Hello,

We build guarded handling cells for small machine shops and sell them through dealers. We need a three-axis gantry robot made of linear modules, to move parts between trays, a vice and a gauge. We expect to take 200 a year. It runs two shifts a day, and dealers look after it with ordinary tools, so greasing it or changing a cable must not mean taking an axis apart.

It carries 10 kg, gripper included. We need usable strokes of at least 500 mm along the cell, 500 mm across it and 600 mm vertically, at 450, 900 and 450 mm/s. It should return to a taught point within 0.05 mm. Our dealers' grippers bolt on with four M6 screws on 105 x 66 mm and two 5 mm dowels 105 mm apart.

The cell's frame is fixed. It has two level, parallel raised beams, each 120 mm wide and 1,000 mm long, with 1,100 mm between their centre lines. The fixed parts, with motors, plugs and leads, must not overhang the beams' ends; moving parts may. There are 450 mm from the beam tops to the guard's roof, and 700 mm down to the table. Our hoist limits the robot to 70 kg.

Grinding dust drifts about in these shops, so guides and drives must be enclosed. We supply the cabinet with drives and controller, on 220 V three-phase, for motors of 1,200 W in all. The load must stay up when the power goes. Metal parts must be bonded to earth to EN 60204-1.

We have our own mills, lathes and assembly hall, and regular suppliers for castings, sheet metal, extrusions, mouldings, welding, printed parts, finishing and standard components.

Regards,
Purchasing, handling cells

The designer's answer:

## What the frame and the load decide

The gripper's screws are 105 mm apart, so a module 120 mm wide just holds them and also matches the frame's beams. I use one section, 120 x 70, for all three axes. X runs along the cell, Y across it and Z upright.

By estimate the beam with Y weighs 27 kg, the column with Z 19 kg and the Z slider 2.5 kg. With the load, Z lifts 12.5 kg, or 123 N. X moves about 58 kg.

## Three motors, and how they push

1,200 W allows three motors of 400 W, each rated 1.27 N m at 3,000 rpm.

| Choice | Taken | Rejected | Why |
|---|---|---|---|
| Drive | ball screw | toothed belt axis | A 24-tooth 5 mm pulley moves 120 mm a turn: 2π x 1.27 / 0.12 = 66 N, under the 123 N that hangs. It needs a reducer. |
| X | one driven side, one passive rail | both sides driven | A fourth motor makes 1,600 W. |
| Z | body fixed, slider moves | body moves | A 935 mm body raised by 600 mm goes through the roof at 450 mm. |
| Z motor | folded beside the screw | in line | In line takes 50 + 10 + 116 = 176 mm above the module, against 38 for a belt cover. The top would be at 525 mm, not 387. |
| X motor | folded | in line | 130 mm longer: 1,011 mm on a 1,000 mm beam. |
| Y motor | in line | folded | It ends 88 mm inside the beam's end, so a belt gains nothing. |

## Leads, and a long screw that must not whirl

All screws are 16 mm, with a root of about 13.2. The usual limit for one fixed and one supported end is 15.1 x 10⁷ x root / length² rpm.

| Axis | Between bearings | Limit | Lead | Screw at full speed | Speed | Rated thrust |
|---|---|---|---|---|---|---|
| X | 811 mm | 3,030 rpm | 10 | 3,000 rpm | 500 mm/s | 694 N |
| Y | 806 mm | 3,070 rpm | 20 | 3,000 rpm | 1,000 mm/s | 347 N |
| Z | 911 mm | 2,400 rpm | 16, belt 20:32 | 1,875 rpm | 500 mm/s | 694 N |

On Z, a 10 mm lead driven 1:1 would turn at 2,700 rpm for the 450 mm/s asked, which is too fast. The steep lead with the reducing belt still moves 10 mm per motor turn, so thrust is 2π x 1.27 x 0.87 / 0.010 = 694 N.

The hanging load asks 123 x 0.010 / 2π = 0.2 N m of the brake in Z's motor, which holds 1.3 N m.

Each screw is held by two angular contact bearings at the drive end and floats in one bearing at the tail, so it can grow with heat.

## A beam pushed at one end

With the column at its far buffer and X ramping at 6 m/s², the yaw about X is 31.5 x 6 x 0.93 + 27 x 6 x 0.5 = 257 N m. Three things take it:

- **Beam.** A bare 15 mm plate has 198 x 15³ / 12 = 56,000 mm⁴ in this direction. I screw a closed extruded box, 80 mm deep, behind it. Its rear wall and corner (284 mm²) stand 84 mm from the plate's middle. With 1,080 mm² of plate left at the openings, that gives 1,080 x 284 / 1,364 x 84² = 1.6 million mm⁴. A diagonal web keeps the box from leaning out of square.
- **X carriage.** Its blocks stand 68 mm apart and bear on a milled boss, so their screws do not carry the side load.
- **Passive foot.** A post on two blocks, joined to the beam by a plate with slots that take up 1.5 mm of error in span each way. These joints hold by friction and need 12.9 screws on dry faces.

The column hangs far below Y. When X ramps with the load low, it tips Y's slider by 12.5 x 6 x 0.66 + 19 x 6 x 0.28 = 81 N m. An auxiliary rail 110 mm below Y's centre line takes that as 81 / 0.110 = 740 N. Shims picked at assembly match its stack to the slider's height.

## Keeping dust out of a moving slot

The slider's neck needs an opening along the whole module. A spring steel strip, 62 x 0.15 mm, lies over it on magnet strips. It rises 8 mm through the slider on glide pads, and felts wipe it and lay it down again. A bellows would use up stroke at both ends.

One nipple on each slider feeds its four blocks and nut through drilled ways, so the module stays closed while they are greased. The four outer blocks have nipples of their own.

The belt covers' folded corners would leave gaps about 2 mm wide. They are filled flush with elastic sealant after painting, so the screwed ends can still spring.

## What each piece is made of

The three bases use 2.65 m of one section per robot, or 530 m a year, which suits an extrusion.

| Pieces | Material | Process | What it asks of the shape |
|---|---|---|---|
| Module bases, side covers, beam box | aluminium 6063-T6 | extruded, sawn, machined | constant section; locating faces milled |
| Carriages, slider tables, end blocks, belt plates, saddle, column plate | aluminium 6061-T6 | milled | bores and locating faces cut together |
| Beam plate, gusset, foot post and plate, guide spacer, caps, motor plate | aluminium 6061-T6, black anodised | milled or routed | flat plate forms |
| Slider covers | aluminium 6061-T6 | laser, countersunk | flat |
| Flag spacers | aluminium 6061-T6 | sawn, drilled | square bar |
| Sensor nut plates | steel S235, zinc plated | laser, tapped | flat |
| Retainers, bearing spacers | steel 11SMnPb30 | turned, blackened | round, faced to length |
| Belt covers, chain trays, chain guide | aluminium 5052-H32, 1.5 mm | laser, folded | inside radius equal to thickness |
| X and Y chain brackets | steel S235, 3 mm | laser, folded | one or two bends |
| Z chain bracket, clamps, flags | stainless steel 304 | laser; bracket folded | no paint |

Beam and column plate in steel of the same thickness would add about 16 kg and break the hoist's limit.

Motors, screws, rails, blocks, bearings, belts, pulleys, coupling, sensors and chains are bought.

## Cables that a dealer can change

X and Y each have a 55 x 36 mm chain in a tray; a smaller one beside the column carries the tool's line. The chains open along their length. Each line ends at its own keyed coupler, ten in all, in a tab of X's belt plate. An earth bar there has separate wires to X's base, the beam and the column.

## Building it up

1. Screw each module's datum rail and end blocks against one shoulder of its base. Tighten the second rail as the carriage runs along it, and the ball nut last.
2. Bolt down X, screw on its cable tray, and set the passive rail parallel within 0.05 mm.
3. Set the beam on X's dowels, then tighten the passive foot where it stands.
4. Add Y, the column with its shims, Z with its small chain, then Y's tray, the two large chains and the cables.

## Check against the brief

| Target | Verdict |
|---|---|
| Strokes 500 / 500 / 600 mm | Met: 572 / 547 / 684 between limit sensors |
| 450 / 900 / 450 mm/s | Met: 500 / 1,000 / 500, though X and Y then turn only 1 to 2 % under their whirl limits; at the speeds asked it is 11 % or more |
| 10 kg | Thrust and brake met; guide spacer joint holds 270 N m against 210; it and the foot joint to be tested |
| Return within 0.05 mm | To be tested, after settling; the ball screws are specified with no limit on the nut's play, which must be set first |
| Gripper pattern | Met; the dowels come with the gripper: they are pressed into the slider, and the gripper slips over them |
| 450 mm above, 700 mm below | Met: 387 and 594 |
| Beam length 1,000 mm | Met: 950 with leads |
| 70 kg | Met as drawn: the pieces add up to about 63 kg, which leaves 7 kg for the rail covers and the screw's brake. Weigh the first one. |
| 220 V, 1,200 W | Met: three 220 V motors of 400 W |
| Load stays up without power | Met while Z's belt is whole: the brake holds 1.3 N m against 0.2 |
| Guides and drives enclosed | Missed in part: the passive and auxiliary rails lie open. Both need covers that leave the strokes asked for and keep their blocks' nipples in reach; their form is still to be worked out. The modules' sensor slots are open beside the sensors, up to 73 x 3.4 mm, and so are 24 spare M3 holes: they need closing strips and plugs |
| Greasing, changing a cable | Blocks and nuts are reached by outside nipples and a grease gun; whether a slider's one nipple fills all five points is to be tried; the strip's glide pads run dry, with their wear to be tested; cables to be tried |
| Two shifts, earth bonding | To be tested, once the life of guides and screws is worked out for the cell's cycle; bonding not ensured at the painted belt covers and chain brackets, which need serrated washers like the trays', nor at Y's base and the other parts joined through black anodising, which need bare contact faces, and missed at the Z slider, which has no earth wire of its own. It needs one from the column, through the small chain; its terminals, and its way past the tool's line, are still to be worked out |

Weak spots, all still open:

- The tool is estimated to lag 0.16 mm per m/s² along X, about 1 mm at full ramp, with a first mode near 13 Hz. Fine positioning needs a pause, whose length must be measured and set against the cell's cycle.
- The foot's weakest joint holds about 240 N m, against an estimated peak of 221. With 9 % between two estimates it isn't shown to hold: it needs another screw or a gentler ramp on X, unless a slip test finds more grip. After a crash its slot screws must be loosened and retightened.
- The guide spacer's four M6 hold about 4 x 10,800 x 0.15 x 0.042 = 270 N m. With the load low, Y's hardest braking at full torque may peak near 300, so its drive is limited to 70 % of its peak torque, stops included, which gives 300 x 0.7 = 210. Y then stops in up to 22 / 0.7 = 31 mm, so its limit sensors trip 36.5 mm before the buffers, where X's trip 26.5 before. Y's ramp must be tested, and its stop when the power fails, and lowered further if the joint slips.
- The strip's glide pads wear. On X and Y the next axis covers the slider, and must come off to reach them. Polyamide would need grease there, so they are of PE-UHMW tape, which runs dry. Its wear must be tested at two shifts a day; if it doesn't last, the pads must be made to come out from the slider's side.
- Z's brake acts through the belt, so a broken belt lets the slider fall. The screw needs a spring-applied brake of its own, which holds the slider whenever the guard is open. If the belt breaks with the drive on, the load still drops, inside the locked guard. This brake must hold at least 123 x 0.016 / 2π = 0.31 N m; its place, the screw's end for it and its lead are still to be worked out.
- The column's end stays 136 mm below the tool face's centre even at the lower limit. Grippers must reach past it. The face's centre is then 242 mm above the table, and the buyer has still to be asked whether the dealers' grippers reach that far.

The model that follows doesn't yet have the covers for the two rails, the closing strips and plugs, the further serrated washers, the bare contact faces, the Z slider's earth wire or the brake on Z's screw. It can't be released until all of them are in.

design.py (build123d, millimetres) builds the pieces and their assembly, and ends with product, the parts list, where each made piece names the folder of its shop programs. Its other words: bodies: what moves as one, the first standing still; joins: how the copies of a body hold; joints: a tree, each at 0 in the pose drawn; stops: copies that meet at the end of a range; couples: gears, screws, belts and cables; cables: drawn only; order: each copy with the way it comes from, and how far; show: about six seconds of the product at work; stands: false if it is held, hung or bolted down; mounted: what a wall, door or bench holds; bends: pressed aside as the other moves; yearly: how many are made in a year; spec: the ratings, loads, sizes and flows of such a product; drives: what moves each axis; tools: tool points with their payload; tolerances: datums, sizes and fits that matter, by piece. Part 1 of 4:

FILE: design.py
"""Three-axis gantry robot of 120 mm ball screw modules."""

import math
from functools import cache
from typing import NamedTuple

from build123d import *


# ---- Threads, by nominal diameter
PITCH = {3: 0.5, 4: 0.7, 5: 0.8, 6: 1.0, 16: 1.5, 20: 1.5}  # the last two are fine threads
TAP_DRILL = {3: 2.5, 4: 3.3, 5: 4.2, 6: 5.0, 16: 14.5, 20: 18.5}
CLEAR = {3: 3.4, 4: 4.5, 5: 5.5, 6: 6.6}
COUNTERBORE = {4: (8, 4.4), 5: (9.5, 5.4), 6: (11, 6.5)}  # diameter, depth
CAP_HEAD = {3: 5.5, 4: 7, 5: 8.5, 6: 10}  # ISO 4762
BUTTON_HEAD = {3: (5.7, 1.65), 4: (7.6, 2.2), 5: (9.5, 2.75)}  # ISO 7380
SUNK_HEAD = {3: 6.72, 4: 8.96}  # ISO 10642
HEX_KEY, SMALL_KEY = {3: 2.5, 4: 3, 5: 4, 6: 5}, {3: 2, 4: 2.5, 5: 3}  # of cap heads; of button and countersunk heads
RUN_OUT = 3  # pitches of drilled hole beyond a blind thread
DOWEL_D, DOWEL_L, DOWEL_DEPTH = 5, 12, 7
DOWEL_PRESS, DOWEL_SLIP = 0.02, 0.02  # an ISO 2338 dowel is tight in one piece, and has play in the one that lifts off
DOWEL_SLOT = 7  # the second dowel of each pair goes into a slot, so their pitch need not agree
LEAD_IN = 0.5
WASHER = {4: (4.3, 9, 0.8), 6: (6.4, 12, 1.6)}  # ISO 7089: bore, outside, thickness
SERRATED = {4: (4.3, 8, 0.5), 5: (5.3, 10, 0.6)}  # DIN 6798 A; they bite through anodising and powder coat

# ---- Module section: x runs from the drive end to the tail, y across, z up from the underside
WIDTH, HEIGHT, AXIS_Z = 120, 70, 35
EDGE = WIDTH / 2
SIDE_WALL, SIDE_FOOT, TOP_WALL = 2.5, 6, 2
INNER = EDGE - SIDE_WALL
FLOOR_Z, FLOOR_Y, RELIEF_Z, RELIEF_Y = 5, 22, 1, 24
SEAT_Z, SEAT_Y, SHOULDER_Y, SHOULDER_Z = 12, 26, 43.5, 15.5
SHOULDER_PLAY = 0.2  # the shoulder at -y is the datum of a rail and the end blocks; the other rail has this room to follow
RIB_T, RIB_Z = 3, 29
MOUNT_Y = 49.5  # two rows of M6 in the underside
SIDE_SCREW_Z, SIDE_SCREW_END, SIDE_SCREW_PITCH, SIDE_THREAD = 12, 50, 100, 9
SPARE_END, SPARE_COUNT = 45, 4  # spare M3 high in each side
SCORE_Z, SCORE = (43, 57), 0.5  # two fine lines along each side
CAP_LOW, CAP_HIGH, END_THREAD = (43, 7), (55, 63), 12  # y, z of the screws in an end face
PORT_Y, PORT_Z = 51, 59  # corner boss of the side cover
SEAL_Y, SEAL_T = 31, 0.15  # a spring steel strip shuts the opening between the side covers, and lifts through the slider
OPEN_Y, MAGNET_Y, MAGNET_W, MAGNET_T, MAGNET_PLAY = 24, 28, 5, 1.5, 0.2  # magnet strips hold its edges down
HUMP_Z, HUMP_X, HUMP_ANGLE, HUMP_R = 78, 49, 20, 40  # its way through the slider
HUMP_EXTRA = 2  # the flat strip is so much longer than its module
CLAMP_L, CLAMP_T, CLAMP_X, CLAMP_Y, CLAMP_SLOT, CLAMP_THREAD = 18, 1, 8, 17.5, 6, 8
CAP_T, CAP_R, PLATE_T = 8, 3, 10
X_LENGTH, Y_LENGTH, Z_LENGTH = 835, 880, 935  # without caps
FOLDED_HOME, IN_LINE_HOME = 115, 160  # the slider's middle, from the drive end

# ---- Guides: size 15 profile rails
RAIL_W, RAIL_PITCH, RAIL_HOLE, RAIL_GROOVE, RAIL_PLAY = 15, 60, (7.5, 5.3), 1.5, 0.03
LOW_RAIL_H, HIGH_RAIL_H = 12.5, 15  # EGR15U, HGR15
RAIL_Y, RAIL_TO_TAIL, SHORT_RAIL, LONG_RAIL = SHOULDER_Y - RAIL_W / 2, 20, 780, 880
BLOCK_W, BLOCK_HOLES, BLOCK_GAP, BLOCK_THREAD, BLOCK_SEAL = 34, 26, 4.5, 6, 8  # size 15 blocks, four M4 on 26 x 26
LOW_BLOCK_L, LOW_BLOCK_H, HIGH_BLOCK_L, HIGH_BLOCK_H = 57, 24, 61, 28  # EGH15CA, HGH15CA
BLOCK_X, BLOCK_PORT_X = (-38, 30), 24  # as far apart as the retainer and the nut's flange allow; the oil port in a block's top

# ---- Carriage and slider: x from the slider's middle
CARRIAGE_L, DECK_Y, DECK_T, NECK_Z, BOSS_Z = 118, 53, 11, 60, 16
EAR_Y, EAR_T, WAIST_Y, WAIST_R = 44.5, 15, 28.5, 5.5  # the ears carry the buffers
BOSS_Y = RAIL_Y - BLOCK_W / 2  # all four blocks bear on the boss, which so takes the gantry's yaw
DECK_Z = SEAT_Z + LOW_BLOCK_H
DECK_TOP = DECK_Z + DECK_T
SCREW_PASS = 18
SLIDER_L, WING_Z, WING_TOP, LID_T, LEDGE_Z = 165, 71, 79, 4, 85
NECK_L, NECK_Y, CHANNEL_Y, CHANNEL_R, CREST_L, CREST_Z, STEP_Z = 110, 23, 32, 3.5, 84, 77.5, 73.5  # the strip's channel and its floor
LEDGE_L, LEDGE_W, LEDGE_R, LEDGE_PLAY = 85, 22, 5, 0.4
TOOL_X, TOOL_Y = 33, 52.5  # four M6 and two dowel holes in the ledges
LID_SCREW_X, LID_SCREW_Y, SLIDER_SPARE_X = 52.5, 48, 73
NECK_SCREW_X, NECK_SCREW_Y, NECK_GRIP, NECK_THREAD, NECK_DOWEL_X = (-48, -24, 15, 35), 13, 8, 10, 46
WIPER_L, WIPER_H, GLIDE_L, GLIDE_W, GLIDE_Y = 8, 9, CREST_L, 10, 24  # two pads lift the strip; two felts wipe it and press it down again
GLIDE_T, LID_GLIDE_Y = HUMP_Z - CREST_Z, 14  # the strip bows up over the crest, against two more pads under the slider cover
FLAG_L, FLAG_OUT, FLAG_T, FLAG_TOP, FLAG_TIP, FLAG_SCREW_X, FLAG_SCREW_Z, FLAG_THREAD = 31, 8, 2, 84, 54, 9, 75, 8.5

# ---- Grease ways: a nipple in the slider's side feeds the four blocks and the nut, through grooves under the neck
NIPPLE_X, NIPPLE_Z, NIPPLE_FLATS, NIPPLE_L, NIPPLE_SHANK, PORT_THREAD = 25, 74.5, 7, 3, 5, 8  # DIN 3405 A, M5, for a pointed nozzle
ELBOW_W, ELBOW_H, ELBOW_NECK, ELBOW_Z = 9, 12, 2, 8  # Y's lies under the Z junction box, so it is angled, DIN 3405 C
ELBOW_TURN = -20  # it points along the module to the tail, and a little away from the column
WAY_Y, WAY_Z, WAY_D, WAY_GROOVE, OUTLET_D, NUT_WAY_D = 18, 41.5, 2.5, 1.5, 2, 3.5

# ---- Ball screw and its bearings
SCREW_D, JOURNAL_D, END_D, COLLAR_D, SEAT_PRESS = 16, 12, 10, 14, 0.01  # the bearing seats are ground to k6
NUT_D, NUT_L, NUT_FLANGE, NUT_FLANGE_T, NUT_FLATS, NUT_PCD, NUT_THREAD = 28, 47, 48, 10, 40, 38, 12  # DIN 69051 form B
NUT_FLOAT = 0.5  # all round its body: the nut finds the screw's line, and is then tightened by its flange
FIXED_OD, TAIL_OD, BEARING_W = 28, 26, 8  # 7001 and 6000
FIXED_T, FIXED_LIP, FIXED_PASS, TAIL_T, TAIL_BEARING_X = 24, 6, 24, 18, 6
TOWER_Y, END_BLOCK_Z, END_BLOCK_R, END_SCREW, END_SCREW_Y = 23.5, 58, 5.5, 6, 36.5
BLOCK_DOWEL = (19, -31)  # takes the thrust of the bearing block
RETAINER_D, RETAINER_T, RETAINER_GAP, RETAINER_PCD, RETAINER_THREAD, SPIGOT_PLAY = 44, 5, 0.3, 36, 9, 0.1
SPACER_D, SPACER_PLAY = 16.5, 0.05
LOCK_NUT_D, LOCK_NUT_T, LOCK_NUT_FLATS = 22, 8, 19
CLIP_GROOVE, CLIP_T = 9.6, 1  # DIN 471
# Y brings 23 J at full speed; a pair of buffers, 500 N/mm, takes that in 9.6 of the 12 mm that are free
BUFFER_D, BUFFER_L, BUFFER_STUD, BUFFER_THREAD, BUFFER_AT = 20, 25, 7, 9, (34, 48)

# ---- Drives
SHAFT_D, SHAFT_L, PILOT_L, FLANGE_T, ENCODER_L, PLUG_H = 14, 30, 3, 8, 24, 14  # 400 W servo
KEY = {14: (5, 2), 10: (3, 1.2)}  # DIN 6885: width, height over the shaft
KEY_L, KEY_PRESS = 14, 0.02  # P9 keyway
BELT_PITCH, BELT_W, BELT_T, BELT_CORD = 5, 15, 1.7, 0.572  # HTD 5M; its cords run so far outside a pulley's teeth
PULLEY_L, PULLEY_X, SET_SCREW_L = 19, -33, 6  # the set screws end under the roots of the teeth
BELT_COVER_L, BELT_SCREW_Z, BELT_THREAD = 38, 18, 7.5
BELT_PLAY, BELT_END_PLAY = 0.5, 0.15  # of the cover on its plate; its corners are filled flush with elastic sealant, so the screwed ends spring
TENSION, TENSION_AT, LOCK_NUT_PASS = 2, (29, 45), 30  # a driver reaches the upper screws beside the pulley, with the belt on
X_BELT_BOX = (0.5, 77)  # its lower wall stays above the face that X is mounted on
HUB_D, HUB_L, JAW_L, HUB_X, HUB_SCREW_Y = 30, 13.5, 8, 6.5, 10.5  # jaw coupling
HOUSING_BORE, HOUSING_ACCESS, SPIGOT_L, SHAFT_PASS = 40, 6.5, 3, 32

# ---- Sensors
SENSOR_L, SENSOR_W, SENSOR_H, SENSOR_BODY, SENSOR_EAR, SENSOR_SCREW_X = 26, 6.4, 15, 22, 2.5, 9.5
SENSOR_Z, SENSOR_PAIR = 50, 27  # home lies inward of the limit at the drive end
SENSOR_TAIL, Y_SENSOR_TAIL = 113, 123  # the other limit, from the tail; Y brakes more gently, and needs more room
SENSOR_SLOT, SENSOR_SLOT_END, RECESS, RECESS_R, RECESS_DEPTH = 100, 14, (104, 12), 3.5, 1
NUT_PLATE_W, NUT_PLATE_T = 8, 3
LEAD_D, LEAD_OUT, LEAD_Z, LEAD_CLIP, CLIP_PITCH = 3, 3, 10.5, (12, 8, 5.5), 200
JUNCTION_L, JUNCTION_W, JUNCTION_H, JUNCTION_SCREW_X, X_JUNCTION_AT = 70, 20, 16, 25, 240

# ---- Sheet metal
SHEET_T, STOUT_T, ARM_T = 1.5, 2, 3  # each is bent to an inside radius of its own thickness
X_TRAY_L, TRAY_W, TRAY_H, TRAY_R = X_LENGTH, 70, 26, 8
X_TRAY_SLOT, X_TRAY_SLOT_Z, X_TRAY_DRAIN = (12, 5), 13, (791, 12.5)
Y_TRAY_L, Y_TRAY_STEP, Y_TRAY_LOW = 1067, 750, 17  # with lower walls it runs on, under the chain at full stroke

# ---- Gantry: y = 0 is the front of the Y module, x = 0 its left end
BEAM_Z, THICK = 772, 15
X_CENTRE, PASSIVE_X, BED_Z = 1032, -68, 594
SADDLE_Z = BED_Z + LEDGE_Z
BEAM_FOOT_Z = SADDLE_Z + THICK
BEAM_MID_Y, BEAM_BACK_Y = HEIGHT + THICK / 2, HEIGHT + THICK
BEAM_LEFT, BEAM_RIGHT, BEAM_TOP, BEAM_R = -113, 1097, BEAM_Z + EDGE, 6
APRON_LEFT, APRON_RIGHT, APRON_Z = -40, 838, 634
ROUND_D, ROUND_X, ROUND_Z, ROUND_PITCH, ROUND_COUNT = 50, 29, 696, 100, 8
WINDOW, WINDOW_R = (987, 770, 100, 66), 10  # x, z, length, height
END_WINDOW = (11, 768, 138, 62)
BEAM_LIGHTS = [(x, BEAM_Z, 170, 76) for x in (195, 395, 595, 795)]
GUSSET_X, GUSSET_SCREW_Z, GUSSET_FOOT_Y = 1057, (20, 90), (26, 42)
GUSSET_D, GUSSET_H, GUSSET_LAND, PLATE_THREAD = 52, 108, 25, 13.5
EDGE_SCREW_X, EDGE_THREAD = (935, 1015), 16.5
# A closed box with a diagonal web, behind the plate, carries the beam's yaw and twist from the saddle to the passive foot
BOX_RIGHT, BOX_D, BOX_H, BOX_FOOT, BOX_WALL, BOX_RIB, BOX_RELIEF, BOX_ACCESS = 908, 80, 96, 14, 2, 12, 1, 12
BOX_SCREW_X, BOX_FOOT_X = (-80, 95, 295, 495, 695, 898), (871, 888)
SADDLE_LEFT, SADDLE_W = 862, 120
GROOVE, GROOVE_PLAY, SADDLE_TAB_R = 3, 0.1, 10  # the plate stands in a groove of the saddle, whose front wall sets Y square to X
FOOT_LEFT, FOOT_L, FOOT_Y, POST_W, FOOT_BLOCKS = -103, 140, 75, 40, 35.5
FOOT_SLOT_X, FOOT_HEEL_X, FOOT_FLOAT = -95.5, -53.5, 1.5  # three slots lie beside the post, and one behind it
FOOT_PAIR_X, FOOT_PAIR_Y = 10, 136  # the two rear screws into the post stand side by side, under the box
POST_H = SADDLE_Z - BED_Z - HIGH_BLOCK_H
PASSIVE_L, PASSIVE_FRONT = 870, -652
AUX_L, AUX_LEFT, AUX_Z, AUX_BLOCKS = 840, -21, 662, 41
GUIDE_SPACER_L, GUIDE_SPACER_W, POST_FLOOR = 142, 46, 15.5
SHIM_SCREW_Y = 8  # two screws go through each shim, and hold the column upright when Y brakes
SHIM_W, SHIM_T = 35, 1  # picked at assembly, to fill the gap that is measured between the guide spacer and the column plate
GUIDE_SPACER_H = LEDGE_Z - HIGH_BLOCK_H - SHIM_T
COLUMN_BACK_Y = HEIGHT - LEDGE_Z
COLUMN_FRONT_Y = COLUMN_BACK_Y - THICK
COLUMN_X, COLUMN_TOP, Z_TOP = 720, 976, 943
COLUMN_LIGHTS = [(COLUMN_X, z, 76, 180) for z in (115, 310, 505)]
COLUMN_SPARES, SPARE_THREAD = range(100, 700, 100), 8  # spare M4 in its right edge


class Motor(NamedTuple):
    frame: float
    length: float
    pilot: float
    pcd: float
    bolt: int


class Pulley(NamedTuple):
    name: str
    teeth: int
    bore: float
    rim: float  # of its flanges; 0 if it has none

    @property
    def d(self):
        return round(self.teeth * BELT_PITCH / math.pi - 2 * BELT_CORD, 2)


# One pulley of each pair has flanges; the other has none, so that the belt slides on and off.
# Z's screw is the longest: it has a steep lead and is geared down, so that it turns well under its whirling speed
X_PULLEYS = (Pulley("Screw pulley", teeth=24, bore=END_D, rim=44), Pulley("Motor pulley", teeth=24, bore=SHAFT_D, rim=0))
Z_PULLEYS = (Pulley("Z screw pulley", teeth=32, bore=END_D, rim=0), Pulley("Z motor pulley", teeth=20, bore=SHAFT_D, rim=36))


class Module(NamedTuple):
    name: str
    length: float
    home: float  # the slider's middle, from the drive end
    inset: float  # of the bearing block
    lead: float
    rail: float
    side: int  # of the sensors
    limit: float  # the sensor at the drive end
    mounts: tuple
    dowels: tuple  # a hole and a slot in the underside
    motor: Motor
    fold: float  # from the screw to a folded motor
    pulleys: tuple  # on the screw and on a folded motor
    tray_screws: tuple  # M4 in the plain side
    junction_screws: tuple  # M4 in the sensor side
    origin: tuple
    along: tuple
    up: tuple


# Y and Z have motors of two series: Z's is of the short kind, which has its brake within this length.
X = Module("X", length=X_LENGTH, home=FOLDED_HOME, inset=0, lead=10, rail=SHORT_RAIL, side=-1, limit=119, mounts=(100, 300, 500, 700), dowels=(200, 600),
           motor=Motor(frame=80, length=108, pilot=70, pcd=90, bolt=6), fold=140, pulleys=X_PULLEYS,
           tray_screws=tuple(range(115, X_TRAY_L, 150)), junction_screws=(X_JUNCTION_AT - JUNCTION_SCREW_X, X_JUNCTION_AT + JUNCTION_SCREW_X),
           origin=(X_CENTRE, BEAM_MID_Y + FOLDED_HOME, BED_Z), along=(0, -1, 0), up=(0, 0, 1))
Y = Module("Y", length=Y_LENGTH, home=IN_LINE_HOME, inset=50, lead=20, rail=SHORT_RAIL, side=-1, limit=179, mounts=(20, 200, 400, 600, 800), dowels=(100, 700),
           motor=Motor(frame=60, length=119, pilot=50, pcd=70, bolt=5), fold=0, pulleys=(), tray_screws=(), junction_screws=(),
           origin=(COLUMN_X + IN_LINE_HOME, HEIGHT, BEAM_Z), along=(-1, 0, 0), up=(0, -1, 0))
Z = Module("Z", length=Z_LENGTH, home=FOLDED_HOME, inset=0, lead=16, rail=LONG_RAIL, side=1, limit=107, mounts=(70, 370, 570, 770), dowels=(170, 670),
           motor=Motor(frame=60, length=116, pilot=50, pcd=70, bolt=5), fold=105, pulleys=Z_PULLEYS, tray_screws=(215, 435, 655, 870), junction_screws=(),
           origin=(COLUMN_X, COLUMN_FRONT_Y, Z_TOP), along=(0, 0, -1), up=(0, -1, 0))
MODULES = (X, Y, Z)


class Chain(NamedTuple):
    width: float
    height: float
    radius: float
    wall: float
    bight: float  # the middle of the bend, from the fixed end
    leg: float  # of the bight, along the fixed run
    end: float  # the moving end, from the fixed end
    shoe: float  # length of the moving end
    pad: float  # thickness of its screwed face
    tongue: float  # of that face, beyond the shoe
    screw_y: float


CHAIN = Chain(width=55, height=36, radius=56, wall=5, bight=596, leg=315, end=185, shoe=36, pad=5.5, tongue=0, screw_y=15)
# The tool chain's front run goes on up to its bracket on the slider, which must pull it
TOOL_CHAIN = Chain(width=28, height=18, radius=28, wall=5, bight=400, leg=372, end=0, shoe=24, pad=4.5, tongue=28, screw_y=7)
TOOL_CHAIN_HOLE = (143, -8, 6)  # in its front run: along, across, diameter
CHAIN_SKIN, CHAIN_PLAY, CHAIN_SCREW_X, CHAIN_IN_TRAY = 1.2, 0.2, 12, 33.5
CHAIN_ACCESS = 9  # over the screws of a fixed end, for the cross bar that opens there
X_TRAY_Y = X.origin[1]
Y_TRAY_X, Y_TRAY_Z, Y_TRAY_SCREWS, Y_CHAIN_X = 1027, 809, tuple(range(102, Y_TRAY_L, 200)), 879
Y_JUNCTION_AT = (47, 16)  # in the tray
Z_JUNCTION_Z = 861
STRIP_L, STRIP_W, STRIP_LIP, STRIP_TOP, STRIP_HOLES, TOOL_CHAIN_OUT = 798, 39, 18, 802, (6, 17), 21
X_BRACKET_LEFT, X_BRACKET_NOSE, X_BRACKET_RIGHT, X_BRACKET_FRONT, X_BRACKET_STEP = 1054, 1090, 1161, -35, 50
X_BRACKET_TAB, X_BRACKET_LIP = (42, 32), 15
X_BRACKET_SCREWS = ((1063, 729), (1087, 729))
Y_BRACKET_LEFT, Y_BRACKET_W, Y_BRACKET_REACH, Y_BRACKET_TAB = 660, 80, 163, 32
Y_BRACKET_SCREWS = ((675, 897), (725, 897))
Z_BRACKET_W, Z_BRACKET_TOP, Z_BRACKET_L, Z_BRACKET_TAB, Z_BRACKET_SLOTS = 46, 850, 88, 11.5, (836, 824)
TOOL_SOCKET, TOOL_SOCKET_OUT, TOOL_SOCKET_THREAD = (9, 12, 24), 40.5, 7.5
CLINCH_HOLE = 5.4


class Port(NamedTuple):
    name: str
    thread: int  # in the plate
    stub: int  # the plug's thread, of 1 mm pitch
    flats: float
    plug: tuple  # diameter, length
    row: float
    lines: dict  # the place of each in the row


# ---- Connectors and earth. Each line has a keyed coupler of its own, in a tab of the X belt plate beside the module.
SIGNAL = Port("Signal", thread=16, stub=12, flats=19, plug=(15, 42), row=-18, lines={"tool line": 92, "Z trunk": 117, "Y trunk": 142, "X trunk": 167})
ENCODER = Port("Encoder", thread=16, stub=12, flats=19, plug=(15, 46), row=-46, lines={"Z encoder": 117, "Y encoder": 142, "X encoder": 167})
POWER = Port("Power", thread=20, stub=17, flats=24, plug=(21, 55), row=-78, lines={"Z power": 104, "Y power": 134, "X power": 164})
PORTS = (SIGNAL, ENCODER, POWER)
COUPLER_HEAD, STUB_L, PLUG_NUT_L = 4, 10, 16
PLUG_SEAT = COUPLER_HEAD + 1
TAB_X, TAB_Y, TAB_R, WIRE_HOLE_AT, WIRE_HOLE = 66, -96, 9, (74, -18), 7
EARTH_BAR, EARTH_BAR_AT, EARTH_BAR_SCREW_Y = (10, 56, 12), (76, -62), 23
EARTH_WAYS = {"bed earth": 13.5, "beam earth": 4.5, "column earth": -4.5, "supply earth": -13.5}
BED_EARTH, BEAM_EARTH, COLUMN_EARTH, EARTH_THREAD = (40, 11), (970, 720), (700, 946), 9.5  # one M5 of its own in the X base, beam plate and column plate
LUG_L, LUG_T, LUG_BARREL, LUG_Z = 18, 1, (5.6, 7), 3  # DIN 46234 5-6

LOW = (Align.CENTER, Align.CENTER, Align.MIN)
AHEAD = (Align.MIN, Align.CENTER, Align.MIN)
BOTH = (-1, 1)


# ---- Patterns and planes
def four(x, y):
    return [(i * x, j * y) for i in BOTH for j in BOTH]


def diagonal(pcd):
    return four(*[pcd / 2 * math.cos(math.radians(45))] * 2)


def paired(y, z):
    return [(-y, z), (y, z)]


def turned_over(points):
    return [(x, -y) for x, y in points]


def whole(half):
    """An outline from its half on the +y side."""
    return [*half, *[(-y, z) for y, z in reversed(half)]]


def rail_holes(length):
    count = int((length - 30) // RAIL_PITCH) + 1
    return [(length - (count - 1) * RAIL_PITCH) / 2 + k * RAIL_PITCH for k in range(count)]


def rail_start(m):
    return m.length - RAIL_TO_TAIL - m.rail


def rail_screws(m):
    return [(rail_start(m) + x, s * RAIL_Y) for s in BOTH for x in rail_holes(m.rail)]


def end_block_screws(m):
    middles = [m.inset + FIXED_T / 2, m.length - TAIL_T / 2, *([TAIL_T / 2] if m.inset else [])]
    return [(x, s * END_SCREW_Y) for x in middles for s in BOTH]


def mount_holes(m):
    return [(x, s * MOUNT_Y) for x in m.mounts for s in BOTH]


def base_dowels(m):
    return [(x, -MOUNT_Y) for x in m.dowels]


def block_dowel(m):
    return [(m.inset + BLOCK_DOWEL[0], BLOCK_DOWEL[1])]


def side_screws(m):
    return range(m.length - SIDE_SCREW_END, 0, -SIDE_SCREW_PITCH)


def spare_taps(m):
    return [SPARE_END + round(k * (m.length - 2 * SPARE_END) / (SPARE_COUNT - 1)) for k in range(SPARE_COUNT)]


def side_taps(m, side):
    return m.junction_screws if side == m.side else m.tray_screws


def sensors(m):
    return [m.limit, m.limit + SENSOR_PAIR, m.length - (Y_SENSOR_TAIL if m is Y else SENSOR_TAIL)]


def sensor_slots(m):
    """The middle of each slot."""
    reach = SENSOR_SLOT / 2 - SENSOR_SLOT_END
    return [sensors(m)[0] + reach, sensors(m)[-1] - reach]


def lead_clips(m):
    """Between the side cover's screws."""
    return range(m.length - CLIP_PITCH, X_JUNCTION_AT, -CLIP_PITCH)


def travel(m):
    """From buffer to buffer, measured from home. The limit sensors leave 572 of it to work in on X, 547 on Y and 684 on Z.
    They trip 26.5 before a buffer on X, which brakes from full speed in 21, 36.5 on Y, which brakes in 31, and at least 14.5 on Z, which brakes in 6."""
    room = BUFFER_L + CARRIAGE_L / 2
    return [m.inset + FIXED_T + room - m.home, m.length - TAIL_T - room - m.home]


def belt_box(m):
    """Outside of the belt cover: its middle across the module, its length, and its lower and upper face."""
    length = EDGE + m.fold + m.motor.frame / 2 + (3 if m is X else 13)
    return EDGE - length / 2, length, X_BELT_BOX if m is X else (0, HEIGHT)


def top(z):
    return Plane.XY.offset(z)


def under(z):
    """Faces down; x as it is, y turned over."""
    return Plane((0, 0, z), (1, 0, 0), (0, 0, -1))


def end_face(x, way):
    """Faces along x; its own x is across the module, its y is up."""
    return Plane((x, 0, 0), (0, way, 0), (way, 0, 0))


def side_face(x, y, z):
    """Faces outward on the side of y; its own y is up."""
    side = math.copysign(1, y)
    return Plane((x, y, z), (-side, 0, 0), (0, side, 0))


CAP_SCREWS = paired(*CAP_LOW) + paired(*CAP_HIGH)
TENSION_SCREWS = paired(*CAP_LOW) + paired(*TENSION_AT)
BLOCK_TAPS = four(BLOCK_HOLES / 2, BLOCK_HOLES / 2)
BLOCK_SCREWS = [(x + i, s * RAIL_Y + j) for x in BLOCK_X for s in BOTH for i, j in BLOCK_TAPS]
OUTLET_X = (BLOCK_X[0] + BLOCK_PORT_X, BLOCK_X[1] - BLOCK_PORT_X)
TABLE_SCREWS, TABLE_DOWELS = [(x, s * NECK_SCREW_Y) for x in NECK_SCREW_X for s in BOTH], paired(NECK_DOWEL_X, 0)
LID_SCREWS, TOOL_SCREWS, LEDGE_DOWELS = four(LID_SCREW_X, LID_SCREW_Y), four(TOOL_X, TOOL_Y), [(0, s * TOOL_Y) for s in BOTH]
CLAMP_SCREWS = [(CLAMP_X, s * CLAMP_Y) for s in BOTH]
NUT_SCREWS = [(y, AXIS_Z + z) for y, z in diagonal(NUT_PCD)]
RETAINER_SCREWS = [(y, AXIS_Z + z) for y, z in diagonal(RETAINER_PCD)]
NUT_PORT = [(WAY_Y, WAY_Z)]
BED_EARTH_FACE = side_face(BED_EARTH[0], X.side * EDGE, BED_EARTH[1])


# ---- Holes, cut into the piece that is being built
def drilled(plane, points, d, depth):
    with Locations(plane), Locations(*points):
        Cylinder(d / 2, depth, align=(Align.CENTER, Align.CENTER, Align.MAX), mode=Mode.SUBTRACT)


def tapped(plane, points, size, depth):
    drilled(plane, points, size, depth)
    drilled(plane, points, TAP_DRILL[size], depth + RUN_OUT * PITCH[size])


def counterbored(plane, points, size, depth, sunk=None):
    drilled(plane, points, CLEAR[size], depth)
    drilled(plane, points, COUNTERBORE[size][0], sunk or COUNTERBORE[size][1])


def coned(plane, points, d, mouth):
    with Locations(plane), Locations(*points):
        Cone(d / 2, mouth / 2, (mouth - d) / 2, align=(Align.CENTER, Align.CENTER, Align.MAX), mode=Mode.SUBTRACT)


def countersunk(plane, points, size, depth):
    drilled(plane, points, CLEAR[size], depth)
    coned(plane, points, CLEAR[size], SUNK_HEAD[size])


def seat(plane, points, d, depth):
    """A reamed or bored hole with its lead-in."""
    drilled(plane, points, d, depth)
    coned(plane, points, d, d + 2 * LEAD_IN)


def dowel_seat(plane, points, play):
    """A blind reamed hole, with the drilled end under it."""
    seat(plane, points, DOWEL_D + play, DOWEL_DEPTH)
    drilled(plane, points, DOWEL_D - 0.2, DOWEL_DEPTH + 1)


def dowel_slot(plane, point, turn=0):
    for wider, depth, taper in ((0, DOWEL_DEPTH, 0), (2 * LEAD_IN, LEAD_IN, 45)):
        extrude(slots(plane, [point], DOWEL_SLOT + wider, DOWEL_D + DOWEL_SLIP + wider, turn), -depth, taper=taper, mode=Mode.SUBTRACT)


def dowel_pair(plane, points, turn=0):
    """The first dowel places the piece and the second clocks it."""
    dowel_seat(plane, points[:1], DOWEL_SLIP)
    dowel_slot(plane, points[1], turn)


def outline(plane, corners):
    """A sketch through corners (x, y) or (x, y, radius)."""
    with BuildSketch(plane) as sketch:
        turns = sum(a[0] * b[1] - b[0] * a[1] for a, b in zip(corners, [*corners[1:], corners[0]]))
        Polygon(*[c[:2] for c in (corners if turns > 0 else corners[::-1])], align=None)
        for x, y, radius in (c for c in corners if len(c) > 2):
            fillet(sketch.vertices().sort_by_distance((x, y, 0))[0], radius)
    return sketch.sketch


def rectangle(x0, y0, x1, y1):
    return [(x0, y0), (x1, y0), (x1, y1), (x0, y1)]


def rounded(x0, y0, x1, y1, radius):
    return [(x, y, radius) for x, y in rectangle(x0, y0, x1, y1)]


def window(x, y, length, height, radius=WINDOW_R):
    return rounded(x - length / 2, y - height / 2, x + length / 2, y + height / 2, radius)


def slots(plane, points, length, width, turn=0):
    with BuildSketch(plane) as sketch:
        with Locations(*points):
            SlotOverall(length, width, rotation=turn)
    return sketch.sketch


def spun(profile):
    """The half section of a round piece about z, from (radius, z)."""
    return outline(Plane.XZ, profile)


# ---- Module: extrusions
def base_section(stock=0):
    """stock: what the extrusion has on the faces that are milled."""
    shoulder, pad, wall = SHOULDER_Y - stock, SEAT_Z + stock, INNER - RIB_T
    return whole([(RELIEF_Y, RELIEF_Z), (RELIEF_Y + RELIEF_Z + stock, -stock), (EDGE, -stock), (EDGE, SIDE_FOOT), (INNER, SIDE_FOOT), (INNER, RIB_Z), (wall, RIB_Z),
                  (wall, SHOULDER_Z), (shoulder, SHOULDER_Z), (shoulder, pad), (SEAT_Y + stock * (SEAT_Y - FLOOR_Y) / (SEAT_Z - FLOOR_Z), pad), (FLOOR_Y, FLOOR_Z)])


def base(m):
    with BuildPart() as piece:
        extrude(outline(Plane.YZ, base_section()), m.length)
        extrude(outline(Plane.YZ, rectangle(0, SEAT_Z, SHOULDER_Y + SHOULDER_PLAY, SHOULDER_Z)), m.length, mode=Mode.SUBTRACT)
        drilled(top(SEAT_Z), rail_screws(m), 4, SEAT_Z)
        drilled(top(SEAT_Z), end_block_screws(m), END_SCREW, SEAT_Z)
        drilled(top(SHOULDER_Z), mount_holes(m), 6, SHOULDER_Z)
        dowel_seat(top(SEAT_Z), block_dowel(m), -DOWEL_PRESS)
        dowel_pair(under(0), turned_over(base_dowels(m)))
        for side in BOTH:
            face = side_face(0, side * INNER, SIDE_SCREW_Z)
            tapped(face, [(-side * x, 0) for x in side_screws(m)], 3, SIDE_THREAD)
            if side_taps(m, side):
                tapped(face, [(-side * x, 0) for x in side_taps(m, side)], 4, SIDE_THREAD)
        for face in (end_face(0, -1), end_face(m.length, 1)):
            tapped(face, paired(*CAP_LOW), 4, END_THREAD)
        if m is X:
            tapped(BED_EARTH_FACE.offset(-SIDE_WALL), [(0, 0)], 5, SIDE_THREAD)
    return piece.part


def side_cover_section(side):
    roof, floor = HEIGHT - TOP_WALL, HEIGHT - MAGNET_T
    inner, outer = (MAGNET_Y + s * (MAGNET_W / 2 + MAGNET_PLAY) for s in BOTH)
    scores = [corner for z in SCORE_Z for corner in ((EDGE, z - SCORE), (EDGE - SCORE, z), (EDGE, z + SCORE))]
    corners = [(INNER, SIDE_FOOT), (EDGE, SIDE_FOOT), *scores, (EDGE, HEIGHT), (outer, HEIGHT), (outer, floor), (inner, floor), (inner, HEIGHT), (OPEN_Y, HEIGHT),
               (OPEN_Y, floor - TOP_WALL), (outer + TOP_WALL, floor - TOP_WALL), (outer + TOP_WALL, roof), (PORT_Y, roof), (PORT_Y, PORT_Z), (INNER, PORT_Z)]
    return [(side * y, z) for y, z in corners]


def capped_ends(m):
    """x and outward way of the ends whose plates are screwed to the side covers."""
    return [(m.length, 1), *([] if m.fold else [(0, -1)])]


def side_cover(m, side):
    face = side_face(0, side * EDGE, 0)
    with BuildPart() as piece:
        extrude(outline(Plane.YZ, side_cover_section(side)), m.length)
        countersunk(face, [(-side * x, SIDE_SCREW_Z) for x in side_screws(m)], 3, SIDE_WALL)
        if side_taps(m, side):
            drilled(face, [(-side * x, SIDE_SCREW_Z) for x in side_taps(m, side)], CLEAR[4], SIDE_WALL)
        drilled(face, [(-side * x, SENSOR_Z) for x in spare_taps(m)], 3, SIDE_WALL)
        if side == m.side:
            for x in sensor_slots(m):
                extrude(outline(face, window(-side * x, SENSOR_Z, *RECESS, RECESS_R)), -RECESS_DEPTH, mode=Mode.SUBTRACT)
                extrude(slots(face, [(-side * x, SENSOR_Z)], SENSOR_SLOT, CLEAR[3]), -SIDE_WALL, mode=Mode.SUBTRACT)
            if m is X:
                drilled(BED_EARTH_FACE, [(0, 0)], CLEAR[5], SIDE_WALL)
        for x, way in capped_ends(m):
            tapped(end_face(x, way), [(way * side * CAP_HIGH[0], CAP_HIGH[1])], 4, END_THREAD)
    return piece.part


def clamp_screws(m):
    return [*CLAMP_SCREWS, *[(m.length - x, y) for x, y in CLAMP_SCREWS]]


def seal_face(m, up):
    """The strip's lower face in side view, or the face that lies so far above it."""
    angle = math.radians(HUMP_ANGLE)
    crest = HUMP_X + up * math.tan(angle / 2)
    foot = crest + (HUMP_Z - HEIGHT) / math.tan(angle)
    return [(0, HEIGHT + up), (m.home - foot, HEIGHT + up, HUMP_R - up), (m.home - crest, HUMP_Z + up, HUMP_R + up),
            (m.home + crest, HUMP_Z + up, HUMP_R + up), (m.home + foot, HEIGHT + up, HUMP_R - up), (m.length, HEIGHT + up)]


def sealing_strip(m):
    """Its ends are slotted: it is drawn down onto the magnets, and then clamped."""
    with BuildPart() as piece:
        extrude(outline(Plane.XZ, seal_face(m, 0) + seal_face(m, SEAL_T)[::-1]), SEAL_Y, both=True)
        extrude(slots(top(HEIGHT), clamp_screws(m), CLAMP_SLOT, CLEAR[3]), SEAL_T, mode=Mode.SUBTRACT)
    return piece.part


def magnet_strip(m):
    with BuildPart() as piece:
        Box(m.length, MAGNET_W, MAGNET_T, align=AHEAD)
    return piece.part


def make_x_base():
    return base(X)


def make_y_base():
    return base(Y)


def make_z_base():
    return base(Z)


def make_x_side_cover():
    return side_cover(X, -X.side)


def make_y_side_cover():
    return side_cover(Y, -Y.side)


def make_z_side_cover():
    return side_cover(Z, -Z.side)


def make_x_sensor_cover():
    return side_cover(X, X.side)


def make_y_sensor_cover():
    return side_cover(Y, Y.side)


def make_z_sensor_cover():
    return side_cover(Z, Z.side)


CLAMP_OUTLINE = rounded(0, -SEAL_Y, CLAMP_L, SEAL_Y, 1)


def make_cover_clamp():
    with BuildPart() as piece:
        extrude(outline(Plane.XY, CLAMP_OUTLINE), CLAMP_T)
        extrude(slots(Plane.XY, CLAMP_SCREWS, CLAMP_SLOT, CLEAR[3]), CLAMP_T, mode=Mode.SUBTRACT)
    return piece.part


# ---- Module: carriage and slider
NUT_SEAT, NUT_SEAT_D = NUT_L + 1, NUT_D + 2 * NUT_FLOAT
WAISTS = [(0, s * (WAIST_Y + DECK_Y) / 2, CARRIAGE_L - 2 * EAR_T, DECK_Y - WAIST_Y, WAIST_R) for s in BOTH]
CROSS_GROOVES, CROSS_GROOVE = [(x, 0) for x in (*OUTLET_X, NIPPLE_X)], (2 * WAY_Y + WAY_D, WAY_D)
LONG_GROOVES, LONG_GROOVE = [((OUTLET_X[0] + NIPPLE_X) / 2, 0)], (NIPPLE_X - OUTLET_X[0] + WAY_D, WAY_D)
DOWN_WAYS, DOWN_WAY_L = [*[(x, s * WAY_Y) for x in OUTLET_X for s in BOTH], (NIPPLE_X, WAY_Y)], NECK_Z - WAY_Z
CROSS_WAYS, CROSS_WAY_L = [side_face(x, s * DECK_Y, WAY_Z) for x in OUTLET_X for s in BOTH], DECK_Y - WAY_Y + WAY_D / 2
OUTLETS, OUTLET_L = [(x, s * RAIL_Y) for x in OUTLET_X for s in BOTH], WAY_Z - DECK_Z
NUT_WAY_L = CARRIAGE_L / 2 - NIPPLE_X


def grease_port(face, depth):
    """A cross way, tapped M5 for a nipple or a plug."""
    drilled(face, [(0, 0)], TAP_DRILL[5], depth)
    drilled(face, [(0, 0)], 5, PORT_THREAD)
    with Locations(face.offset(-depth)):
        Cone(0, TAP_DRILL[5] / 2, 0.3 * TAP_DRILL[5], align=(Align.CENTER, Align.CENTER, Align.MAX), mode=Mode.SUBTRACT)


def make_carriage():
    nut_face, neck = end_face(CARRIAGE_L / 2, 1), top(NECK_Z)
    section = whole([(BOSS_Y - LEAD_IN, BOSS_Z), (BOSS_Y, BOSS_Z + LEAD_IN), (BOSS_Y, DECK_Z), (DECK_Y, DECK_Z), (DECK_Y, DECK_TOP), (EAR_Y, DECK_TOP),
                     (EAR_Y, NECK_Z)])
    with BuildPart() as piece:
        extrude(outline(Plane.YZ, section), CARRIAGE_L / 2, both=True)
        for waist in WAISTS:
            extrude(outline(neck, window(*waist)), DECK_TOP - NECK_Z, mode=Mode.SUBTRACT)
        drilled(nut_face, [(0, AXIS_Z)], SCREW_PASS, CARRIAGE_L)
        seat(nut_face, [(0, AXIS_Z)], NUT_SEAT_D, NUT_SEAT)
        tapped(nut_face, NUT_SCREWS, 5, NUT_THREAD)
        for way in BOTH:
            tapped(end_face(way * CARRIAGE_L / 2, way), paired(*BUFFER_AT), 6, BUFFER_THREAD)
        counterbored(neck, BLOCK_SCREWS, 4, NECK_Z - DECK_Z, NECK_Z - DECK_TOP)
        tapped(neck, TABLE_SCREWS, 5, NECK_THREAD)
        dowel_seat(neck, TABLE_DOWELS, -DOWEL_PRESS)
        # Grease ways; the table's neck closes the grooves, and is bedded in flange sealant
        extrude(slots(neck, CROSS_GROOVES, *CROSS_GROOVE, 90), -WAY_GROOVE, mode=Mode.SUBTRACT)
        extrude(slots(neck, LONG_GROOVES, *LONG_GROOVE), -WAY_GROOVE, mode=Mode.SUBTRACT)
        drilled(neck, DOWN_WAYS, WAY_D, DOWN_WAY_L)
        for face in CROSS_WAYS:
            grease_port(face, CROSS_WAY_L)
        drilled(under(DECK_Z), OUTLETS, OUTLET_D, OUTLET_L)
        drilled(nut_face, NUT_PORT, NUT_WAY_D, NUT_WAY_L)
    return piece.part


def ledge(side, play=0):
    """Plan of a ledge, from its outer edge round to it again."""
    x, y = LEDGE_L / 2 + play, side * (EDGE - LEDGE_W - play)
    return [(side * x, side * EDGE), (side * x, y, LEDGE_R + play), (-side * x, y, LEDGE_R + play), (-side * x, side * EDGE)]


def channel_end(way, start):
    """A window over the channel's width, from start on past the slider's end."""
    length = SLIDER_L / 2 + CHANNEL_R + 1 - start
    return way * (start + length / 2), 0, length, 2 * CHANNEL_Y, CHANNEL_R


SLIDER_SIDE_TAPS = paired(FLAG_SCREW_X, 0) + paired(SLIDER_SPARE_X, 0)
SLIDER_PORTS, GALLERY_L = {s: side_face(NIPPLE_X, s * EDGE, NIPPLE_Z) for s in BOTH}, EDGE - WAY_Y
FEEDS, FEED_L = [(NIPPLE_X, s * WAY_Y) for s in BOTH], NIPPLE_Z - NECK_Z


def make_slider_table():
    """A solid neck rises between the side covers and carries two cheeks; the sealing strip runs over it, in the channel between them."""
    section = whole([(EDGE, WING_Z), (EDGE, WING_TOP), (CHANNEL_Y, WING_TOP), (CHANNEL_Y, CREST_Z)])
    with BuildPart() as piece:
        extrude(outline(Plane.YZ, section), SLIDER_L / 2, both=True)
        for way in BOTH:
            extrude(outline(top(STEP_Z), window(*channel_end(way, CREST_L / 2))), CREST_Z - STEP_Z, mode=Mode.SUBTRACT)
            extrude(outline(top(WING_Z), window(*channel_end(way, NECK_L / 2))), STEP_Z - WING_Z, mode=Mode.SUBTRACT)
        with Locations((0, 0, NECK_Z)):
            Box(NECK_L, 2 * NECK_Y, WING_Z - NECK_Z, align=LOW)
        for side in BOTH:
            extrude(outline(top(WING_TOP), ledge(side)), LEDGE_Z - WING_TOP)
            tapped(side_face(0, side * EDGE, FLAG_SCREW_Z), SLIDER_SIDE_TAPS, 3, FLAG_THREAD)
            grease_port(SLIDER_PORTS[side], GALLERY_L)
        drilled(under(NECK_Z), FEEDS, WAY_D, FEED_L)
        drilled(top(LEDGE_Z), TOOL_SCREWS, 6, LEDGE_Z - WING_Z)
        seat(top(LEDGE_Z), LEDGE_DOWELS, DOWEL_D - DOWEL_PRESS, LEDGE_Z - WING_Z)
        drilled(top(WING_TOP), LID_SCREWS, 4, WING_TOP - WING_Z)
        counterbored(top(CREST_Z), TABLE_SCREWS, 5, CREST_Z - NECK_Z, CREST_Z - NECK_Z - NECK_GRIP)
        dowel_pair(under(NECK_Z), TABLE_DOWELS)
    return piece.part


LID_OUTLINE = [(SLIDER_L / 2, -EDGE, 1), (SLIDER_L / 2, EDGE, 1), *ledge(1, LEDGE_PLAY), (-SLIDER_L / 2, EDGE, 1), (-SLIDER_L / 2, -EDGE, 1), *ledge(-1, LEDGE_PLAY)]


def make_slider_cover():
    with BuildPart() as piece:
        extrude(outline(Plane.XY, LID_OUTLINE), LID_T)
        countersunk(top(LID_T), LID_SCREWS, 4, LID_T)
    return piece.part


FLAG_SCREWS = paired(FLAG_SCREW_X, 0)
FLAG_OUTLINE = rounded(-FLAG_L / 2, FLAG_TIP - FLAG_SCREW_Z, FLAG_L / 2, FLAG_TOP - FLAG_SCREW_Z, 1)
FLAG_SPACER_W = 8


def make_flag_spacer():
    with BuildPart() as piece:
        Box(FLAG_L, FLAG_SPACER_W, FLAG_OUT, align=LOW)
        drilled(top(FLAG_OUT), FLAG_SCREWS, CLEAR[3], FLAG_OUT)
    return piece.part


def make_sensor_flag():
    with BuildPart() as piece:
        extrude(outline(Plane.XY, FLAG_OUTLINE), FLAG_T)
        drilled(top(FLAG_T), FLAG_SCREWS, CLEAR[3], FLAG_T)
    return piece.part


SENSOR_SCREWS = paired(SENSOR_SCREW_X, 0)
NUT_PLATE_OUTLINE = rounded(-SENSOR_L / 2, -NUT_PLATE_W / 2, SENSOR_L / 2, NUT_PLATE_W / 2, 1.5)


def make_nut_plate():
    with BuildPart() as piece:
        extrude(outline(Plane.XY, NUT_PLATE_OUTLINE), NUT_PLATE_T)
        drilled(top(NUT_PLATE_T), SENSOR_SCREWS, 3, NUT_PLATE_T)
    return piece.part


# ---- Module: the ends. Blocks have their outer face at x = 0 and stand against the base's datum shoulder.
END_BLOCK_Y, END_BLOCK_TOP = SHOULDER_Y, HEIGHT
END_BLOCK_OUTLINE = [(-END_BLOCK_Y, SEAT_Z + LEAD_IN), (LEAD_IN - END_BLOCK_Y, SEAT_Z), (END_BLOCK_Y - LEAD_IN, SEAT_Z), (END_BLOCK_Y, SEAT_Z + LEAD_IN),
                     (END_BLOCK_Y, END_BLOCK_Z, 1), (TOWER_Y, END_BLOCK_Z, END_BLOCK_R), (TOWER_Y, END_BLOCK_TOP, 1),
                     (-TOWER_Y, END_BLOCK_TOP, 1), (-TOWER_Y, END_BLOCK_Z, END_BLOCK_R), (-END_BLOCK_Y, END_BLOCK_Z, 1)]
ON_AXIS = [(0, AXIS_Z)]


def end_screws(thickness):
    return [(thickness / 2, s * END_SCREW_Y) for s in BOTH]


def end_block(thickness):
    """Adds the block, with the holes that all three kinds have."""
    extrude(outline(Plane.YZ, END_BLOCK_OUTLINE), thickness)
    drilled(top(END_BLOCK_Z), end_screws(thickness), CLEAR[END_SCREW], END_BLOCK_Z - SEAT_Z)
    tapped(top(END_BLOCK_TOP), CLAMP_SCREWS, 3, CLAMP_THREAD)


def make_bearing_block():
    inner = end_face(FIXED_T, 1)
    with BuildPart() as piece:
        end_block(FIXED_T)
        drilled(inner, ON_AXIS, FIXED_PASS, FIXED_T)
        seat(inner, ON_AXIS, FIXED_OD, FIXED_T - FIXED_LIP)
        tapped(inner, RETAINER_SCREWS, 4, RETAINER_THREAD)
        tapped(end_face(0, -1), paired(*TENSION_AT), 4, END_THREAD)
        dowel_slot(under(SEAT_Z), *turned_over([BLOCK_DOWEL]), 90)
    return piece.part

def make_tail_block():
    with BuildPart() as piece:
        end_block(TAIL_T)
        seat(end_face(TAIL_T, 1), ON_AXIS, TAIL_OD, TAIL_T)
    return piece.part


HUB_SCREW_X = HUB_X + HUB_L / 2


def make_coupling_housing():
    with BuildPart() as piece:
        end_block(TAIL_T)
        seat(end_face(0, -1), ON_AXIS, HOUSING_BORE, TAIL_T)
        drilled(top(END_BLOCK_TOP), [(HUB_SCREW_X, HUB_SCREW_Y)], HOUSING_ACCESS, END_BLOCK_TOP - AXIS_Z)
    return piece.part


RETAINER_SPIGOT = FIXED_T - FIXED_LIP - 2 * BEARING_W + RETAINER_GAP


def make_retainer():
    """Its spigot presses the outer rings; the flange stays clear of the block."""
    bore, nose, rim, back = FIXED_PASS / 2, (FIXED_OD - SPIGOT_PLAY) / 2, RETAINER_D / 2, RETAINER_SPIGOT + RETAINER_T
    with BuildPart() as piece:
        revolve(spun([(bore, 0), (nose - LEAD_IN, 0), (nose, LEAD_IN), (nose, RETAINER_SPIGOT), (rim, RETAINER_SPIGOT), (rim, back), (bore, back)]), Axis.Z)
        drilled(top(back), diagonal(RETAINER_PCD), CLEAR[4], RETAINER_T)
    return piece.part


def make_bearing_spacer():
    with BuildPart() as piece:
        Cylinder(SPACER_D / 2, FIXED_LIP, align=LOW)
        seat(top(FIXED_LIP), [(0, 0)], JOURNAL_D + SPACER_PLAY, FIXED_LIP)
    return piece.part


# Caps and plates lie on z = 0 with the side toward the module; x is across it, y is up.
CAP_OUTLINE = rounded(-EDGE, 0, EDGE, HEIGHT, CAP_R)


def make_tail_cap():
    with BuildPart() as piece:
        extrude(outline(Plane.XY, CAP_OUTLINE), CAP_T)
        counterbored(top(CAP_T), CAP_SCREWS, 4, CAP_T)
    return piece.part


def motor_screws(m):
    return [(m.fold + x, AXIS_Z + y) for x, y in diagonal(m.motor.pcd)]


SPIGOT_D, PILOT_PLAY, PILOT_SEAT = HOUSING_BORE - 0.04, 0.04, PILOT_L + 1


def make_motor_plate():
    with BuildPart() as piece:
        extrude(outline(Plane.XY, CAP_OUTLINE), PLATE_T)
        with Locations(under(0)), Locations((0, -AXIS_Z)):
            Cylinder(SPIGOT_D / 2, SPIGOT_L, align=LOW)
        drilled(top(PLATE_T), ON_AXIS, SHAFT_PASS, PLATE_T + SPIGOT_L)
        seat(top(PLATE_T), ON_AXIS, Y.motor.pilot, PILOT_SEAT)
        drilled(top(PLATE_T), motor_screws(Y), Y.motor.bolt, PLATE_T)
        counterbored(top(PLATE_T), CAP_SCREWS, 4, PLATE_T)
    return piece.part


def belt_plate_outline(m):
    middle, length, (low, high) = belt_box(m)
    x, inside = length / 2 - SHEET_T - BELT_END_PLAY, SHEET_T + BELT_PLAY
    first, second, *rest = rounded(-middle - x, low + inside, -middle + x, high - inside, 2)
    return [first, *([(TAB_X, first[1], TAB_R), (TAB_X, TAB_Y, 2), (second[0], TAB_Y, 2)] if m is X else [second]), *rest]


def belt_plate_taps(m):
    """Each end face, with its two holes for the cover."""
    ends = [pick(corner[0] for corner in belt_plate_outline(m)) for pick in (min, max)]
    return [(end_face(x, way), [(way * (AXIS_Z + s * BELT_SCREW_Z), PLATE_T / 2) for s in BOTH]) for x, way in zip(ends, BOTH)]


def port_holes(port):
    return [(x, port.row) for x in port.lines.values()]


EARTH_BAR_SCREWS = [(0, s * EARTH_BAR_SCREW_Y) for s in BOTH]
EARTH_BAR_TAPS = [(EARTH_BAR_AT[0] + x, EARTH_BAR_AT[1] + y) for x, y in EARTH_BAR_SCREWS]
TENSION_SLOT = (CLEAR[4] + 2 * TENSION, CLEAR[4])


def belt_plate(m):
    """It slides on four slots: the motor is drawn out to 200 N with a spring gauge, and the screws are tightened."""
    with BuildPart() as piece:
        extrude(outline(Plane.XY, belt_plate_outline(m)), PLATE_T)
        drilled(top(PLATE_T), ON_AXIS, LOCK_NUT_PASS, PLATE_T)
        seat(under(0), [(m.fold, -AXIS_Z)], m.motor.pilot, PLATE_T)
        drilled(top(PLATE_T), motor_screws(m), m.motor.bolt, PLATE_T)
        extrude(slots(Plane.XY, TENSION_SCREWS, *TENSION_SLOT), PLATE_T, mode=Mode.SUBTRACT)
        for face, points in belt_plate_taps(m):
            tapped(face, points, 3, BELT_THREAD)
        if m is X:
            for port in PORTS:
                drilled(top(PLATE_T), port_holes(port), port.thread, PLATE_T)
            drilled(top(PLATE_T), EARTH_BAR_TAPS, 4, PLATE_T)
            drilled(top(PLATE_T), [WIRE_HOLE_AT], WIRE_HOLE, PLATE_T)
    return piece.part


def make_x_belt_plate():
    return belt_plate(X)


def make_z_belt_plate():
    return belt_plate(Z)


# ---- Sheet metal
def flange(start, end, length, t, way=1):
    """Adds a square bend and its leg to a sheet that lies on z = 0, along the edge from start to end with the sheet to its left.
    The edge is where the bend begins; length is outside; way is 1 for up and -1 for down."""
    along = Vector(*end) - Vector(*start)
    plane = Plane(start, along.normalized().cross(Vector(0, 0, 1)), -along.normalized())
    z = (lambda h: h) if way > 0 else (lambda h: t - h)
    section = [(-t, z(0)), (2 * t, z(0), 2 * t), (2 * t, z(length)), (t, z(length)), (t, z(t), t), (-t, z(t))]
    extrude(outline(plane, section), along.length, dir=along.normalized())


BEND, STOUT_BEND, ARM_BEND = 2 * SHEET_T, 2 * STOUT_T, 2 * ARM_T  # outside radii


BELT_COVER_SCREWS = paired(BELT_SCREW_Z, BELT_COVER_L - PLATE_T / 2)


def belt_cover_outline(m):
    _, length, (low, high) = belt_box(m)
    return rectangle(BEND - length / 2, low + BEND - AXIS_Z, length / 2 - BEND, high - BEND - AXIS_Z)


def belt_cover_flanges(m):
    """Start, end and length of each. On X the lower one stops short of the plate's tab."""
    corners, lower = belt_cover_outline(m), BELT_COVER_L - (PLATE_T + BELT_PLAY if m is X else 0)
    return list(zip(corners, corners[1:] + corners[:1], [lower, *[BELT_COVER_L] * 3]))


def belt_cover(m):
    with BuildPart() as piece:
        extrude(outline(Plane.XY, belt_cover_outline(m)), SHEET_T)
        for start, end, length in belt_cover_flanges(m):
            flange(start, end, length, SHEET_T)
        for way in BOTH:
            drilled(end_face(way * belt_box(m)[1] / 2, way), BELT_COVER_SCREWS, CLEAR[3], SHEET_T)
    return piece.part


def make_x_belt_cover():
    return belt_cover(X)


def make_z_belt_cover():
    return belt_cover(Z)


# Trays run along x from the chain's fixed end; the wall at y = 0 is screwed on, and the key passes through the other.
def chain_screws(x):
    return [(x + CHAIN_SCREW_X, CHAIN_IN_TRAY + s * CHAIN.screw_y) for s in BOTH]


X_TRAY_NUTS = chain_screws(0)
Y_TRAY_NUTS = turned_over([*chain_screws(Y_TRAY_X - Y_CHAIN_X), *[(Y_JUNCTION_AT[0] + s * JUNCTION_SCREW_X, Y_JUNCTION_AT[1]) for s in BOTH]])
X_TRAY_RIM = [(0, TRAY_H - TRAY_R), (TRAY_R, TRAY_H), (X_TRAY_L - TRAY_R, TRAY_H), (X_TRAY_L, TRAY_H - TRAY_R)]
Y_TRAY_RIM = [*X_TRAY_RIM[:2], (Y_TRAY_STEP, TRAY_H), (Y_TRAY_STEP + TRAY_H - Y_TRAY_LOW, Y_TRAY_LOW), (Y_TRAY_L, Y_TRAY_LOW)]
X_TRAY_SLOTS, Y_TRAY_HOLES = [(x, X_TRAY_SLOT_Z) for x in X.tray_screws], [(x, SIDE_SCREW_Z) for x in Y_TRAY_SCREWS]


def tray_floor(rim, side):
    near, far = sorted((side * BEND, side * (TRAY_W - BEND)))
    return rectangle(0, near, rim[-1][0], far)


def tray(rim, nuts, side):
    """Adds the channel; rim is the top of its walls in side view, and side the way that it stands out along y."""
    floor = tray_floor(rim, side)
    extrude(outline(Plane.XY, floor), SHEET_T)
    flange(*floor[:2], TRAY_H, SHEET_T)
    flange(*floor[2:], TRAY_H, SHEET_T)
    extrude(outline(Plane.XZ, [*rim, (rim[-1][0], 2 * TRAY_H), (0, 2 * TRAY_H)]), TRAY_W, both=True, mode=Mode.SUBTRACT)
    drilled(top(SHEET_T), nuts, CLINCH_HOLE, SHEET_T)


def make_x_tray():
    with BuildPart() as piece:
        tray(X_TRAY_RIM, X_TRAY_NUTS, 1)
        extrude(slots(Plane.XZ, X_TRAY_SLOTS, *X_TRAY_SLOT, 90), -TRAY_W, mode=Mode.SUBTRACT)
        drilled(top(SHEET_T), [X_TRAY_DRAIN], CLEAR[4], SHEET_T)
    return piece.part


def make_y_tray():
    with BuildPart() as piece:
        tray(Y_TRAY_RIM, Y_TRAY_NUTS, -1)
        drilled(Plane.XZ.offset(TRAY_W), Y_TRAY_HOLES, CLEAR[4], TRAY_W)
    return piece.part


# The guide strip runs along x from its top; its lip, at y = 0, is screwed to the Z module.
STRIP_OUTLINE = [(0, -STRIP_W, 2), (STRIP_L, -STRIP_W, 5), (STRIP_L, -BEND), (0, -BEND)]
STRIP_SCREWS = [(x - (Z_TOP - STRIP_TOP), SIDE_SCREW_Z) for x in Z.tray_screws]
STRIP_FLOOR_HOLES = [*[(CHAIN_SCREW_X, s * TOOL_CHAIN.screw_y - TOOL_CHAIN_OUT) for s in BOTH], *[(STRIP_L - x, 6 - STRIP_W) for x in STRIP_HOLES]]


def make_chain_guide():
    with BuildPart() as piece:
        extrude(outline(Plane.XY, STRIP_OUTLINE), SHEET_T)
        flange(*STRIP_OUTLINE[2:], STRIP_LIP, SHEET_T)
        drilled(top(SHEET_T), STRIP_FLOOR_HOLES, CLEAR[4], SHEET_T)
        drilled(Plane.XZ.offset(SHEET_T), STRIP_SCREWS, CLEAR[4], SHEET_T)
    return piece.part


def shoe_face(chain, inside=False):
    """Height of the moving end's screwed face over the chain's floor."""
    out = chain.height / 2 + CHAIN_PLAY + chain.pad
    return chain.height / 2 + 2 * chain.radius + (-out if inside else out)


def shoe_screws(chain):
    x = 6 - chain.tongue if chain.tongue else chain.shoe / 2
    return [(x, s * chain.screw_y) for s in BOTH]
